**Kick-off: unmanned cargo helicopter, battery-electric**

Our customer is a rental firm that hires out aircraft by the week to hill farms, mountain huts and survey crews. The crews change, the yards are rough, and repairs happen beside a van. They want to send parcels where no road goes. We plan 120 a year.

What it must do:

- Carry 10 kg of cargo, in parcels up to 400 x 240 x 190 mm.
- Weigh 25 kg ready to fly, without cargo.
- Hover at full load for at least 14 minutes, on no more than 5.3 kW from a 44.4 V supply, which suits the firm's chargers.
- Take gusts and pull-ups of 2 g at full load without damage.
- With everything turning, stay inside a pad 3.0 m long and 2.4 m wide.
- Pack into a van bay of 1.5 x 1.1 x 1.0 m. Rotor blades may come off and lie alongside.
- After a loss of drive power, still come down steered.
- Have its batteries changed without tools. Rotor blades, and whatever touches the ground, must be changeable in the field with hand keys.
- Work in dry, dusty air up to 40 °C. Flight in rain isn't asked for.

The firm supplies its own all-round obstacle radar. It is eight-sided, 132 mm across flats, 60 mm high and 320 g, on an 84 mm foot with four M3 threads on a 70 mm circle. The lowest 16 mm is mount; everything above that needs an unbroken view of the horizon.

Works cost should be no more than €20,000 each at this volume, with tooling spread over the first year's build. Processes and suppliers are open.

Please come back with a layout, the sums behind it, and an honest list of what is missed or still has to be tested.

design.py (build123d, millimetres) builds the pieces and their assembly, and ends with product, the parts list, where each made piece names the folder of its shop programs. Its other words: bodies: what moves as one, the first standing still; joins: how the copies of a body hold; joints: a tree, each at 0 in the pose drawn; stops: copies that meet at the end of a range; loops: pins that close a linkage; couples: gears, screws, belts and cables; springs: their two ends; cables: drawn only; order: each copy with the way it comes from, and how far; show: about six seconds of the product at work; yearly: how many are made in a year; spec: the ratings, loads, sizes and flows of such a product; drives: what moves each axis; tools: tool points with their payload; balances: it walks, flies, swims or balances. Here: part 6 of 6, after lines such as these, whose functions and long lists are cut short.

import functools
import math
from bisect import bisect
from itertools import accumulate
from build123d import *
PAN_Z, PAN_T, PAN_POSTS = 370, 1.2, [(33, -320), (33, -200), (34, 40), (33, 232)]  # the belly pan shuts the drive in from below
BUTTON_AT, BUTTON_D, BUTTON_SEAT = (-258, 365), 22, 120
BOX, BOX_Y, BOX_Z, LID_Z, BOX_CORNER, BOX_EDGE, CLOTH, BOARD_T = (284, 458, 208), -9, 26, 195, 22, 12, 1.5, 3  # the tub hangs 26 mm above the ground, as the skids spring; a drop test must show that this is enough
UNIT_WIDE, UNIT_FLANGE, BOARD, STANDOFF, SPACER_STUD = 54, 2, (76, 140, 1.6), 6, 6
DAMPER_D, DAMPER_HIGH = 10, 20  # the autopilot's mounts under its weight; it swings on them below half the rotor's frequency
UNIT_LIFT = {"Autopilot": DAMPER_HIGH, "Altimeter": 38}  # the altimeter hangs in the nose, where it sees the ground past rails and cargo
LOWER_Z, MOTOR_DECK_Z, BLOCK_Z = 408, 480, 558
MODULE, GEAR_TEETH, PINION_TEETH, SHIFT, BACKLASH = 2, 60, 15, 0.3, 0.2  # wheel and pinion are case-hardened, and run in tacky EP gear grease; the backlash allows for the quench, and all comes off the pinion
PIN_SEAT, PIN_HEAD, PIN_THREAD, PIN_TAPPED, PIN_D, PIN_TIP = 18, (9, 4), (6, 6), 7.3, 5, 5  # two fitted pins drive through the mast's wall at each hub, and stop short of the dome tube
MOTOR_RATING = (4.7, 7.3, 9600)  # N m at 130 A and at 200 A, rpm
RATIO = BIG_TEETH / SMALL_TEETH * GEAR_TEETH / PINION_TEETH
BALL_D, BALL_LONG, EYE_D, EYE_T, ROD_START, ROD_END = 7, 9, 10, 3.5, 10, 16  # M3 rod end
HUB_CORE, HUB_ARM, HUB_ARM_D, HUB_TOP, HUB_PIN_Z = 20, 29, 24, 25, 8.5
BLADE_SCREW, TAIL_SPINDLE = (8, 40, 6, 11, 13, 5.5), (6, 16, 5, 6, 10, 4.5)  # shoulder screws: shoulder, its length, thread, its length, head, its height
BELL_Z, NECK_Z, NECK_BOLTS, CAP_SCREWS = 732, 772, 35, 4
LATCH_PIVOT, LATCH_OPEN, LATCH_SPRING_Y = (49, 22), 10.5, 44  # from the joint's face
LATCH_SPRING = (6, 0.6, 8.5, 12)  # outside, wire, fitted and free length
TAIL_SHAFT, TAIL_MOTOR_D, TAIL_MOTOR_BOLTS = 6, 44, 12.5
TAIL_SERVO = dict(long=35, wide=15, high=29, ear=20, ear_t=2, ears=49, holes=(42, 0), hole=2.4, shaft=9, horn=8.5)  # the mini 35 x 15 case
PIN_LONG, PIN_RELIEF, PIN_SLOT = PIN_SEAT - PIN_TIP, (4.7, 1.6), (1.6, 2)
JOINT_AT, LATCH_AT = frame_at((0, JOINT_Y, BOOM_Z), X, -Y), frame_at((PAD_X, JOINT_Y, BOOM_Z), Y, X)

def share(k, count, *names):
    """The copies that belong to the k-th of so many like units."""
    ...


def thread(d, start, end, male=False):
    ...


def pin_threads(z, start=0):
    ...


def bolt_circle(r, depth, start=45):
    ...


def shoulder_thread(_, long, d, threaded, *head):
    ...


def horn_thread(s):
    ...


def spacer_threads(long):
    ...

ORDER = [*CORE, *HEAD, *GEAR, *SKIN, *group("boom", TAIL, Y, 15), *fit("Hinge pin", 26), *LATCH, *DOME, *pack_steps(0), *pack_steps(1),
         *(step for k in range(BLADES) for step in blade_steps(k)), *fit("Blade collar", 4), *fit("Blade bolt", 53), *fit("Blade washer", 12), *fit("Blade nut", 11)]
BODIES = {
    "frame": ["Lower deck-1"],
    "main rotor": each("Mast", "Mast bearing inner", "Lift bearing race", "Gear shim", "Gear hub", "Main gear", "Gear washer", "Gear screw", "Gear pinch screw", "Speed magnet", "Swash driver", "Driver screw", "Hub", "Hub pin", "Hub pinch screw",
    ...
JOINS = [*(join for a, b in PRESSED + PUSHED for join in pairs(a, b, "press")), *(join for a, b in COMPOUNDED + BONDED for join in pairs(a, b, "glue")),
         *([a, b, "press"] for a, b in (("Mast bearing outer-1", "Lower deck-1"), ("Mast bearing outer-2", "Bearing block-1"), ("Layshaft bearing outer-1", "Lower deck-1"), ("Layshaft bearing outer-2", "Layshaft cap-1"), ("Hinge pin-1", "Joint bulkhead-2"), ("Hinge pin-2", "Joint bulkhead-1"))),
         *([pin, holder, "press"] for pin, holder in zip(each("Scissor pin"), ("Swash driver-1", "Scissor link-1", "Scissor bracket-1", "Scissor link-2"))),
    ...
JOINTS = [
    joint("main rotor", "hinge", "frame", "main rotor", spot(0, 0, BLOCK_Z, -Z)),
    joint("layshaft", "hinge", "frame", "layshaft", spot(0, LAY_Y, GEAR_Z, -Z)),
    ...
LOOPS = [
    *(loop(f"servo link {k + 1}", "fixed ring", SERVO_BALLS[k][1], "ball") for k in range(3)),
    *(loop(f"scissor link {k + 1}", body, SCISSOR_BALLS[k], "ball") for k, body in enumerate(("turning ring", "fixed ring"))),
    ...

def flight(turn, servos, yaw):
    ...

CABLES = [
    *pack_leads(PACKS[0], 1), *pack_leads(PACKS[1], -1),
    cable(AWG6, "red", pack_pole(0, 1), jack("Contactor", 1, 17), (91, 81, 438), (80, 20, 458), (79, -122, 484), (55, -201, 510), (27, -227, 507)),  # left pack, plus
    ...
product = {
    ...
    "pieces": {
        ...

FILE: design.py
        "Scissor eye": {"bought": "rod end M3 male", "material": "steel", "finish": "blackened steel", "threads": [thread(3, (ROD_START - 1, 0, 0), (ROD_END, 0, 0), True)]},
        "Scissor ball": {"bought": "rod end M3 male", "material": "steel", "finish": "steel"},
        "Scissor screw": {"bought": "ISO4762 M3x14"},
        "Hub": {"folder": "hub", "material": "aluminium 7075-T6", "finish": "#1f2022 anodised aluminium", "threads": pin_threads(HUB_PIN_Z, 45)},
        "Hub pin": {"folder": "hub_pin", "material": "alloy steel 42CrMo4", "finish": "blackened steel", "threads": [thread(PIN_THREAD[0], (0, 0, -PIN_RELIEF[1]), (0, 0, -PIN_THREAD[1]), True)]},
        "Hub pinch screw": {"bought": "ISO4762 M4x20"},
        "Damper": {"bought": "head damper 12 x 18 x 8, NBR 90 Shore", "material": "rubber NBR", "finish": "black rubber"},
        "Spindle": {"folder": "spindle", "material": "alloy steel 42CrMo4", "finish": "steel"},
        "Spindle pin": {"bought": "hardened dowel pin ISO 8734 A, 6 x 24", "material": "steel", "finish": "steel"},
        "Stepped washer": {"bought": "stepped washer 12 x 20 x 1", "material": "brass", "finish": "brass"},
        "Root bearing inner": {"bought": "needle bearing HK1512 with inner ring 12 x 15 x 12", "material": "steel", "finish": "steel"},
        "Root bearing outer": {"bought": "needle bearing HK1512 with inner ring 12 x 15 x 12", "material": "steel", "finish": "steel", "grams": 11},
        "Grip": {"folder": "grip", "material": "aluminium 7075-T6", "finish": "#1f2022 anodised aluminium"},
        "Pull bearing race": {"bought": "thrust ball bearing 51101", "material": "steel", "finish": "steel"},
        "Pull bearing cage": {"bought": "thrust ball bearing 51101", "material": "steel", "finish": "steel"},
        "Spindle shim": {"bought": "shim 12 x 17 x 0.5", "material": "steel", "finish": "steel"},
        "Tip bearing inner": {"bought": "BEARING 6001"},
        "Tip bearing outer": {"bought": "BEARING 6001"},
        "Spindle washer": {"bought": "hardened washer 6.4 x 16 x 2", "material": "steel", "finish": "steel"},
        "Spindle screw": {"bought": "ISO4762 M6x14"},
        "Fork liner": {"folder": "fork_liner", "material": "aluminium 7075-T6", "finish": "#1f2022 anodised aluminium"},
        "Pitch arm": {"folder": "pitch_arm", "material": "aluminium 7075-T6", "finish": "#1f2022 anodised aluminium"},
        "Pitch arm screw": {"bought": "ISO4762 M3x10"},
        "Pitch rod": {"folder": "pitch_rod", "material": "stainless steel 303", "finish": "steel"},
        "Pitch link eye": {"bought": "rod end M3 male", "material": "steel", "finish": "blackened steel", "threads": [thread(3, (ROD_START - 1, 0, 0), (ROD_END, 0, 0), True)]},
        "Pitch link ball": {"bought": "rod end M3 male", "material": "steel", "finish": "steel"},
        "Turning ring screw": {"bought": "ISO4762 M3x16"},
        "Pitch link screw": {"bought": "ISO4762 M3x18"},
        "Pitch link nut": {"bought": "ISO10511 M3"},
        "Main blade": {"folder": "main_blade", "material": "phenolic laminate", "finish": "#303133 paint"},
        "Blade underside": {"folder": "blade_underside", "material": "phenolic laminate", "finish": "#303133 paint"},
        "Blade spar": {"folder": "blade_spar", "material": "structural steel S355", "finish": "steel"},
        "Blade bush": {"bought": "hardened bush DIN 179 A, 8 x 12 x 10", "material": "steel", "finish": "steel"},
        "Blade collar": {"bought": "hardened washer 8.1 x 15 x 3", "material": "steel", "finish": "steel"},
        "Blade bolt": {"bought": "shoulder screw ISO 7379, 8 x 40, M6, class 12.9", "material": "steel", "finish": "blackened steel", "threads": [shoulder_thread(*BLADE_SCREW)]},
        "Blade washer": {"bought": "ISO7089 M6"},
        "Blade nut": {"bought": "ISO7040 M6"},
        "Tube foot": {"folder": "tube_foot", "material": "aluminium 6061-T6", "finish": "#1f2022 anodised aluminium"},
        "Foot screw": {"bought": "ISO4762 M3x12"},
        "Dome tube": {"folder": "dome_tube", "material": "stainless steel 304", "finish": "steel"},
        "Foot set screw": {"bought": "ISO4026 M4x5"},
        "Dome bearing inner": {"bought": "BEARING 6802"},
        "Dome bearing outer": {"bought": "BEARING 6802"},
        "Steady bearing inner": {"bought": "BEARING 6902"},
        "Steady bearing outer": {"bought": "BEARING 6902"},
        "Dome bell": {"folder": "dome_bell", "material": "aluminium 6061-T6", "finish": "#77797c anodised aluminium"},
        "Bell screw": {"bought": "ISO4026 M4x12"},
        "Flange screw": {"bought": "ISO4762 M2.5x6"},
        "Dome neck": {"folder": "dome_neck", "material": "aluminium 6061-T6", "finish": "#77797c anodised aluminium"},
        "Neck screw": {"bought": "ISO4026 M4x8"},
        "Dome base": {"folder": "dome_base", "material": "HDPE", "finish": "#b4b6b8 plastic"},
        "Dome grommet": {"bought": "cable sleeve 5 x 10, silicone", "material": "silicone", "finish": "black rubber"},
        "Radar": {"bought": "all-round obstacle radar 77 GHz, 12 V 8 W", "material": "plastic", "finish": "black plastic", "grams": 320, "threads": [thread(3, *span) for span in bolt_circle(NECK_BOLTS, 7, 0)]},
        "Radar screw": {"bought": "ISO4762 M3x10"},
        "Dome cap": {"folder": "dome_cap", "material": "ASA", "finish": "#b4b6b8 plastic"},
        "Dome screw": {"bought": "TAPPING 2.9x9.5"},
        "Joint bulkhead": {"folder": "joint_bulkhead", "material": "aluminium 7075-T6", "finish": "#1f2022 anodised aluminium"},
        "Hinge pin": {"bought": "ISO2338 4x24"},
        "Latch base": {"folder": "latch_base", "material": "aluminium 6061-T6", "finish": "#55575a anodised aluminium"},
        "Latch hook": {"folder": "latch_hook", "material": "aluminium 7075-T6", "finish": "#55575a anodised aluminium"},
        "Latch pin": {"bought": "ISO2338 3x50"},
        "Latch spring": {"folder": "latch_spring", "material": "stainless steel 304", "finish": "steel"},
        "Latch screw": {"bought": "ISO4762 M4x12"},
        "Latch keeper": {"folder": "latch_keeper", "material": "aluminium 7075-T6", "finish": "#55575a anodised aluminium"},
        "Keeper screw": {"bought": "ISO4762 M4x10"},
        "Boom tube": {"folder": "boom_tube", "material": "aluminium 6061-T6", "finish": "#1f2022 anodised aluminium"},
        "Boom sleeve": {"folder": "boom_sleeve", "material": "PA12", "finish": "#b4b6b8 paint"},
        "Lower fin": {"folder": "lower_fin", "material": "PA12", "finish": "#b4b6b8 paint"},
        "Upper fin": {"folder": "upper_fin", "material": "PA12", "finish": "#b4b6b8 paint"},
        "Servo cover": {"folder": "servo_cover", "material": "PA12", "finish": "#55575a paint"},
        "Cover screw": {"bought": "TAPPING 2.2x6.5"},
        "Tail block": {"folder": "tail_block", "material": "aluminium 7075-T6", "finish": "#1f2022 anodised aluminium"},
        "Tail plate left": {"folder": "tail_plate_left", "material": "aluminium 7075-T6", "finish": "#55575a anodised aluminium"},
        "Tail plate right": {"folder": "tail_plate_right", "material": "aluminium 7075-T6", "finish": "#55575a anodised aluminium"},
        "Tail plate screw": {"bought": "ISO7380 M3x10"},
        "Tail stator": {"bought": "brushless outrunner motor 50 V 1 kW, 170 rpm a volt", "material": "steel", "finish": "black paint", "grams": 170, "threads": [thread(3, *span) for span in bolt_circle(TAIL_MOTOR_BOLTS, 8)]},
        "Tail bell": {"bought": "brushless outrunner motor 50 V 1 kW, 170 rpm a volt", "material": "steel", "finish": "blackened steel", "grams": 110},
        "Tail motor screw": {"bought": "ISO7380 M3x8"},
        "Tail bearing inner": {"bought": "BEARING 686"},
        "Tail bearing outer": {"bought": "BEARING 686"},
        "Blade aerial": {"bought": "blade aerial 900 MHz", "material": "plastic", "finish": "#6a6c6f plastic", "grams": 14},
        "Aerial screw": {"bought": "ISO7380 M3x6"},
        "Tail hub": {"folder": "tail_hub", "material": "stainless steel 303", "finish": "steel"},
        "Tail hub screw": {"bought": "ISO4026 M4x6"},
        "Tail grip": {"folder": "tail_grip", "material": "aluminium 7075-T6", "finish": "#1f2022 anodised aluminium"},
        "Tail grip bearing inner": {"bought": "miniature ball bearing MR126-ZZ, 6 x 12 x 4", "material": "steel", "finish": "steel"},
        "Tail grip bearing outer": {"bought": "miniature ball bearing MR126-ZZ, 6 x 12 x 4", "material": "steel", "finish": "steel"},
        "Tail pull bearing race": {"bought": "thrust ball bearing F6-12M", "material": "steel", "finish": "steel"},
        "Tail pull bearing cage": {"bought": "thrust ball bearing F6-12M", "material": "steel", "finish": "steel"},
        "Tail shim": {"bought": "shim 6 x 7.8 x 0.5", "material": "steel", "finish": "steel"},
        "Tail spindle screw": {"bought": "precision shoulder screw 6 x 16, M5, class 12.9", "material": "steel", "finish": "steel", "threads": [shoulder_thread(*TAIL_SPINDLE)]},
        "Tail fork liner": {"folder": "tail_fork_liner", "material": "aluminium 7075-T6", "finish": "#1f2022 anodised aluminium"},
        "Tail blade": {"folder": "tail_blade", "material": "phenolic laminate", "finish": "#303133 paint"},
        "Tail blade bolt": {"bought": "ISO4762 M4x22"},
        "Tail blade nut": {"bought": "ISO10511 M4"},
        "Tail spider": {"folder": "tail_spider", "material": "aluminium 7075-T6", "finish": "#1f2022 anodised aluminium"},
        "Spider bush": {"bought": "PTFE-lined bush 6 x 8 x 6", "material": "bronze", "finish": "bronze"},
        "Tail link": {"folder": "tail_link", "material": "acetal (POM)", "finish": "black plastic"},
        "Tail link bush": {"bought": "spacer sleeve 2 x 3 x 2.5", "material": "brass", "finish": "brass"},
        "Tail link screw": {"bought": "ISO4762 M2x5"},
        "Slider bearing inner": {"bought": "BEARING 6800"},
        "Slider bearing outer": {"bought": "BEARING 6800"},
        "Tail slider": {"folder": "tail_slider", "material": "aluminium 7075-T6", "finish": "#1f2022 anodised aluminium"},
        "Slider pin": {"bought": "ISO2338 3x16"},
        "Bell crank": {"folder": "bell_crank", "material": "aluminium 7075-T6", "finish": "#1f2022 anodised aluminium"},
        "Crank bearing inner": {"bought": "BEARING 684"},
        "Crank bearing outer": {"bought": "BEARING 684"},
        "Crank shim": {"bought": "shim 4 x 5.5 x 0.5", "material": "steel", "finish": "steel"},
        "Crank screw": {"bought": "ISO4762 M4x10"},
        "Tail servo": {"bought": "mini servo 8.4 V, 2 N m, 0.065 s for 60 degrees", "material": "aluminium", "finish": "#a8281e paint", "grams": 40},
        "Tail horn": {"bought": "mini servo 8.4 V, 2 N m, 0.065 s for 60 degrees", "material": "aluminium", "finish": "aluminium", "grams": 4, "threads": [horn_thread(TAIL_SERVO)]},
        "Tail servo screw": {"bought": "TAPPING 2.2x6.5"},
        "Pushrod": {"folder": "pushrod", "material": "stainless steel 303", "finish": "steel"},
        "Pushrod eye": {"bought": "rod end M3 male", "material": "steel", "finish": "blackened steel", "threads": [thread(3, (ROD_START - 1, 0, 0), (ROD_END, 0, 0), True)]},
        "Pushrod ball": {"bought": "rod end M3 male", "material": "steel", "finish": "steel"},
        "Pushrod screw": {"bought": "ISO4762 M3x12"},
        "Saddle": {"folder": "saddle", "material": "aluminium 6061-T6", "finish": "#1f2022 anodised aluminium"},
        "Saddle screw": {"bought": "ISO4762 M4x25"},
        "Gear tube": {"folder": "gear_tube", "material": "aluminium 6061-T6", "finish": "#1f2022 anodised aluminium"},
        "Leg socket": {"folder": "leg_socket", "material": "aluminium 7075-T6", "finish": "#1f2022 anodised aluminium"},
        "Leg": {"folder": "leg", "material": "aluminium 6061-T6", "finish": "#303133 paint"},
        "Rail clamp left": {"folder": "rail_clamp_left", "material": "aluminium 6061-T6", "finish": "#1f2022 anodised aluminium"},
        "Rail clamp right": {"folder": "rail_clamp_right", "material": "aluminium 6061-T6", "finish": "#1f2022 anodised aluminium"},
        "Clamp bolt": {"bought": "ISO4762 M4x40"},
        "Clamp nut": {"bought": "ISO10511 M4"},
        "Cargo rail": {"folder": "cargo_rail", "material": "aluminium 6061-T6", "finish": "#303133 paint"},
        "Knuckle": {"folder": "knuckle", "material": "aluminium 6061-T6", "finish": "#1f2022 anodised aluminium"},
        "Knuckle screw": {"bought": "ISO7380 M3x6"},
        "Leg screw": {"bought": "ISO4026 M3x3"},
        "Skid": {"folder": "skid", "material": "aluminium 7075-T6", "finish": "#303133 paint"},
        "Skid screw": {"bought": "ISO7380 M4x16"},
        "Front hook": {"folder": "front_hook", "material": "aluminium 6061-T6", "finish": "#1f2022 anodised aluminium"},
        "Rear hook": {"folder": "rear_hook", "material": "aluminium 6061-T6", "finish": "#1f2022 anodised aluminium"},
        "Box lid": {"folder": "box_lid", "material": "fabric", "finish": "#333435 fabric"},
        "Box tub": {"folder": "box_tub", "material": "fabric", "finish": "#333435 fabric"},
        "Box board": {"folder": "box_board", "material": "PP", "finish": "black plastic"},
        "Hook washer": {"bought": "penny washer 4.3 x 20 x 1.2", "material": "steel", "finish": "steel"},
        "Hook screw": {"bought": "ISO7380 M4x12"},
        "Zip": {"bought": "separating zip, size 10, 1,450 long", "material": "fabric", "finish": "#45474a fabric", "grams": 40},
        "Zip slider": {"bought": "separating zip, size 10, 1,450 long", "material": "zinc", "finish": "black paint", "grams": 5},
        "Tub strap": {"bought": "polyester webbing strap 20 x 1.5, 1,050 long, with side-release buckle", "material": "fabric", "finish": "#45474a fabric", "grams": 25},
        "Pack dock": {"folder": "pack_dock", "material": "aluminium 6061-T6", "finish": "#1f2022 anodised aluminium"},
        "Dock screw": {"bought": "ISO4762 M5x16"},
        "Pack case left": {"folder": "pack_case_left", "material": "aluminium 6063-T6", "finish": "#4a4b4d paint"},
        "Pack case right": {"folder": "pack_case_right", "material": "aluminium 6063-T6", "finish": "#4a4b4d paint"},
        "Pack cap": {"folder": "pack_cap", "material": "ASA", "finish": "#2b2c2e plastic"},
        "Pack screw": {"bought": "ISO4762 M3x10"},
        "Cell stack": {"bought": "lithium-ion pouch battery 12S, 44.4 V 20 Ah, with thermistor", "material": "plastic", "finish": "#2a5caa plastic", "grams": 3800},
        "Cell pad": {"folder": "cell_pad", "material": "foam", "finish": "black foam"},
        "Cell bulkhead": {"folder": "cell_bulkhead", "material": "PC", "finish": "black plastic"},
        "Pack manager": {"bought": "battery management and protection module 12S, with CAN and a 125 A fuse", "material": "plastic", "finish": "green plastic", "grams": 90},
        "Pack socket": {"bought": "anti-spark connector 38 x 17, two poles of 150 A for 6 AWG and three signal pins, panel socket", "material": "plastic", "finish": "black plastic", "grams": 22},
        "Pack plug": {"bought": "anti-spark connector 38 x 17, two poles of 150 A for 6 AWG and three signal pins, cable plug", "material": "plastic", "finish": "black plastic", "grams": 24},
        "Pack lock": {"bought": "knurled thumb screw M4 x 10, high collar", "material": "steel", "finish": "blackened steel", "grams": 9, "threads": [thread(4, (0, 0, 0), (0, 0, -10), True)]},
        "Main controller": {"bought": "brushless motor controller 14S 200 A, with governor", "material": "aluminium", "finish": "aluminium", "grams": 380},
        "Altimeter": {"bought": "radar altimeter 24 GHz, 5 V 2 W", "material": "plastic", "finish": "white plastic", "grams": 90},
        "Autopilot": {"bought": "autopilot with triple inertial unit and dual satellite receiver, 6 to 15 V, 5 W", "material": "plastic", "finish": "#d9730d plastic", "grams": 160},
        "Contactor": {"bought": "contactor box 60 V 200 A, 6 to 15 V coil, with precharge, 200 A fuse, and taps fused at 40 A and 10 A", "material": "plastic", "finish": "black plastic", "grams": 220},
        "Backup battery": {"bought": "cased lithium-polymer battery 2S, 7.4 V 2.2 Ah, 30 A, with remote switch input, protection and thermistor", "material": "plastic", "finish": "#2a5caa plastic", "grams": 130},
        "Radio": {"bought": "data link radio 900 MHz and 1.4 GHz, 6 to 15 V, 8 W", "material": "aluminium", "finish": "aluminium", "grams": 110},
        "Tail controller": {"bought": "brushless motor controller 14S 40 A", "material": "aluminium", "finish": "aluminium", "grams": 70},
        "Unit screw": {"bought": "ISO7380 M3x6"},
        "Autopilot damper": {"bought": "vibration mount M3 male-female, 10 x 20 under 40 g, silicone bellows of 0.12 N/mm", "material": "steel", "finish": "#3aa0d8 plastic", "grams": 2, "threads": spacer_threads(DAMPER_HIGH)},
        "Altimeter spacer": {"bought": "hexagon spacer M3 x 38 male-female", "material": "aluminium", "finish": "aluminium", "threads": spacer_threads(UNIT_LIFT["Altimeter"])},
        "Board spacer": {"bought": "hexagon spacer M3 x 6 male-female", "material": "brass", "finish": "brass", "threads": spacer_threads(STANDOFF)},
        "Power board": {"folder": "power_board", "material": "FR4", "finish": "green"},
        "Board screw": {"bought": "ISO7380 M3x6"},
        "Hood spacer": {"bought": "hexagon spacer M3 x 61 male-female", "material": "aluminium", "finish": "aluminium", "threads": spacer_threads(61)},
        "Waist spacer": {"bought": "hexagon spacer M3 x 44 male-female", "material": "aluminium", "finish": "aluminium", "threads": spacer_threads(44)},

        "Hip spacer": {"bought": "hexagon spacer M3 x 43 male-female", "material": "aluminium", "finish": "aluminium", "threads": spacer_threads(43)},
        "Jaw spacer": {"bought": "hexagon spacer M3 x 69 male-female", "material": "aluminium", "finish": "aluminium", "threads": spacer_threads(69)},
        "Cheek spacer": {"bought": "hexagon spacer M3 x 67 male-female", "material": "aluminium", "finish": "aluminium", "threads": spacer_threads(67)},
        "Flank spacer": {"bought": "hexagon spacer M3 x 55 male-female", "material": "aluminium", "finish": "aluminium", "threads": spacer_threads(55)},
        "Fairing spacer": {"bought": "hexagon spacer M3 x 26 male-female", "material": "aluminium", "finish": "aluminium", "threads": spacer_threads(26)},
        "Spacer nut": {"bought": "ISO10511 M3"},
        "Pan spacer": {"bought": "hexagon spacer M3 x 38 male-female", "material": "aluminium", "finish": "aluminium", "threads": spacer_threads(LOWER_Z - PAN_Z)},
        "Belly pan": {"folder": "belly_pan", "material": "PC", "finish": "#2b2c2e plastic"},
        "Pan screw": {"bought": "ISO7380 M3x6"},
        "Fan": {"bought": "axial fan 80 x 80 x 25 with guard, 12 V 6 W", "material": "plastic", "finish": "black plastic", "grams": 85},
        "Fan screw": {"bought": "ISO4762 M3x35"},
        "Fan nut": {"bought": "ISO10511 M3"},
        "Reserve switch": {"bought": "rocker switch for a 19 x 13 cut-out, 24 V 3 A", "material": "plastic", "finish": "black plastic", "grams": 4},
        "Hood left": {"folder": "hood_left", "material": "PC-ABS", "finish": "#b4b6b8 paint"},
        "Hood right": {"folder": "hood_right", "material": "PC-ABS", "finish": "#b4b6b8 paint"},
        "Chin left": {"folder": "chin_left", "material": "PC-ABS", "finish": "#b4b6b8 paint"},
        "Chin right": {"folder": "chin_right", "material": "PC-ABS", "finish": "#b4b6b8 paint"},
        "Fairing left": {"folder": "fairing_left", "material": "PC-ABS", "finish": "#b4b6b8 paint"},
        "Fairing right": {"folder": "fairing_right", "material": "PC-ABS", "finish": "#b4b6b8 paint"},
        "Boom shell left": {"folder": "boom_shell_left", "material": "PC-ABS", "finish": "#b4b6b8 paint"},
        "Boom shell right": {"folder": "boom_shell_right", "material": "PC-ABS", "finish": "#b4b6b8 paint"},
        "Shell screw": {"bought": "ISO7380 M3x8"},
        "Upper grille left": {"folder": "upper_grille_left", "material": "PA12", "finish": "black plastic"},
        "Upper grille right": {"folder": "upper_grille_right", "material": "PA12", "finish": "black plastic"},
        "Lower grille left": {"folder": "lower_grille_left", "material": "PA12", "finish": "black plastic"},
        "Lower grille right": {"folder": "lower_grille_right", "material": "PA12", "finish": "black plastic"},
        "Nose cleat": {"folder": "nose_cleat", "material": "PA12", "finish": "black plastic"},
        "Roof cleat": {"folder": "roof_cleat", "material": "PA12", "finish": "black plastic"},
        "Back cleat": {"folder": "back_cleat", "material": "PA12", "finish": "black plastic"},
        "Keel cleat": {"folder": "keel_cleat", "material": "PA12", "finish": "black plastic"},
        "Fairing cleat": {"folder": "fairing_cleat", "material": "PA12", "finish": "black plastic"},
        "Cleat insert": {"bought": "INSERT M3x4"},
        "Cleat seal": {"bought": "sealing washer 3.2 x 7 x 1, EPDM", "material": "rubber EPDM", "finish": "grey rubber"},
        "Cleat screw": {"bought": "ISO7380 M3x8"},
        "Scoop screen": {"folder": "scoop_screen", "material": "PA12", "finish": "black plastic"},
        "Camera bezel": {"folder": "camera_bezel", "material": "PA12", "finish": "#55575a paint"},
        "Camera": {"bought": "barrel camera 8 mm, 5 V", "material": "plastic", "finish": "black plastic", "grams": 6},
        "Stop button": {"bought": "latching stop button 22 mm, 24 V 5 A", "material": "plastic", "finish": "#3a3b3d plastic", "grams": 25, "threads": [{"male": True, "d": BUTTON_D, "pitch": 1, "from": [0, 0, 0], "to": [0, 0, -12]}]},
        "Button nut": {"bought": "ring nut M22 x 1", "material": "plastic", "finish": "black plastic", "grams": 2, "threads": [{"male": False, "d": BUTTON_D, "pitch": 1, "from": [0, 0, 0], "to": [0, 0, 4]}]},
        "Nose aerial foot": {"folder": "nose_aerial_foot", "material": "PA12", "finish": "#2b2c2e paint"},
        "First aerial foot": {"folder": "first_aerial_foot", "material": "PA12", "finish": "#2b2c2e paint"},
        "Second aerial foot": {"folder": "second_aerial_foot", "material": "PA12", "finish": "#2b2c2e paint"},
        "Aerial": {"bought": "helix aerial 22 x 35 with SMA lead", "material": "plastic", "finish": "#3a3b3d plastic", "grams": 14},
        "Lidar plinth": {"folder": "lidar_plinth", "material": "PA12", "finish": "#2b2c2e paint"},
        "Lidar": {"bought": "lidar, 6 to 15 V, 4 W", "material": "aluminium", "finish": "#55575a paint", "grams": 75, "threads": [thread(3, (0, way * 12, 0), (0, way * 12, 6)) for way in (1, -1)]},
        "Lidar screw": {"bought": "ISO7380 M3x8"},
    },
    "bodies": BODIES,
    "joins": JOINS,
    "joints": JOINTS,
    "loops": LOOPS,
    "stops": [{"joint": "boom fold", "at": 0, "between": ["Joint bulkhead-2", "Joint bulkhead-1"]}, {"joint": "latch", "at": 0, "between": ["Latch hook-1", "Latch keeper-1"]}, {"joint": "latch", "at": LATCH_OPEN, "between": ["Latch hook-1", "Latch base-1"]}],
    "couples": [{"follows": "layshaft", "drive": "main rotor", "ratio": -GEAR_TEETH / PINION_TEETH, "between": ["Layshaft-1", "Main gear-1"]},
                {"follows": "motor", "drive": "layshaft", "between": ["Small pulley-1", "Big pulley-1"], "belt": "Belt-1"}],
    "springs": [{"copy": "Latch spring-1", "from": ["boom", (LATCH_AT * Pos(LATCH_SPRING_Y, 0, 1)).position], "to": ["latch", (LATCH_AT * Pos(LATCH_SPRING_Y, 0, 1 + LATCH_SPRING[2])).position]}],
    "drives": [{"joint": "main rotor", "by": ["Main stator-1", "Main bell-1"], "rated": MOTOR_RATING[0] * RATIO, "peak": MOTOR_RATING[1] * RATIO, "speed": 6 * MOTOR_RATING[2] / RATIO},
               {"joint": "tail rotor", "by": ["Tail stator-1", "Tail bell-1"], "rated": 1.2, "peak": 2, "speed": 33000},
               *({"joint": f"servo {k + 1}", "by": share(k, 3, "Servo", "Servo horn"), "rated": 2, "peak": 5, "speed": 500} for k in range(3)),
               {"joint": "tail servo", "by": ["Tail servo-1", "Tail horn-1"], "rated": 0.8, "peak": 2, "speed": 920}],
    "tools": [{"on": "Box board-2", "at": [0, BOX_Y, LID_Z / 2], "payload_kg": 10}],
    "balances": True,  # it flies
    "cables": CABLES,
    "order": ORDER,
    "show": [flight(60, (0, 0, 0), 0), flight(150, (20, 20, 20), 18), flight(240, (24, -6, -6), 0), flight(330, (0, 18, -18), -18), flight(360, (0, 0, 0), 0)],
    "spec": {"grams": 25000, "volts": 44.4, "watts": 5300},
}
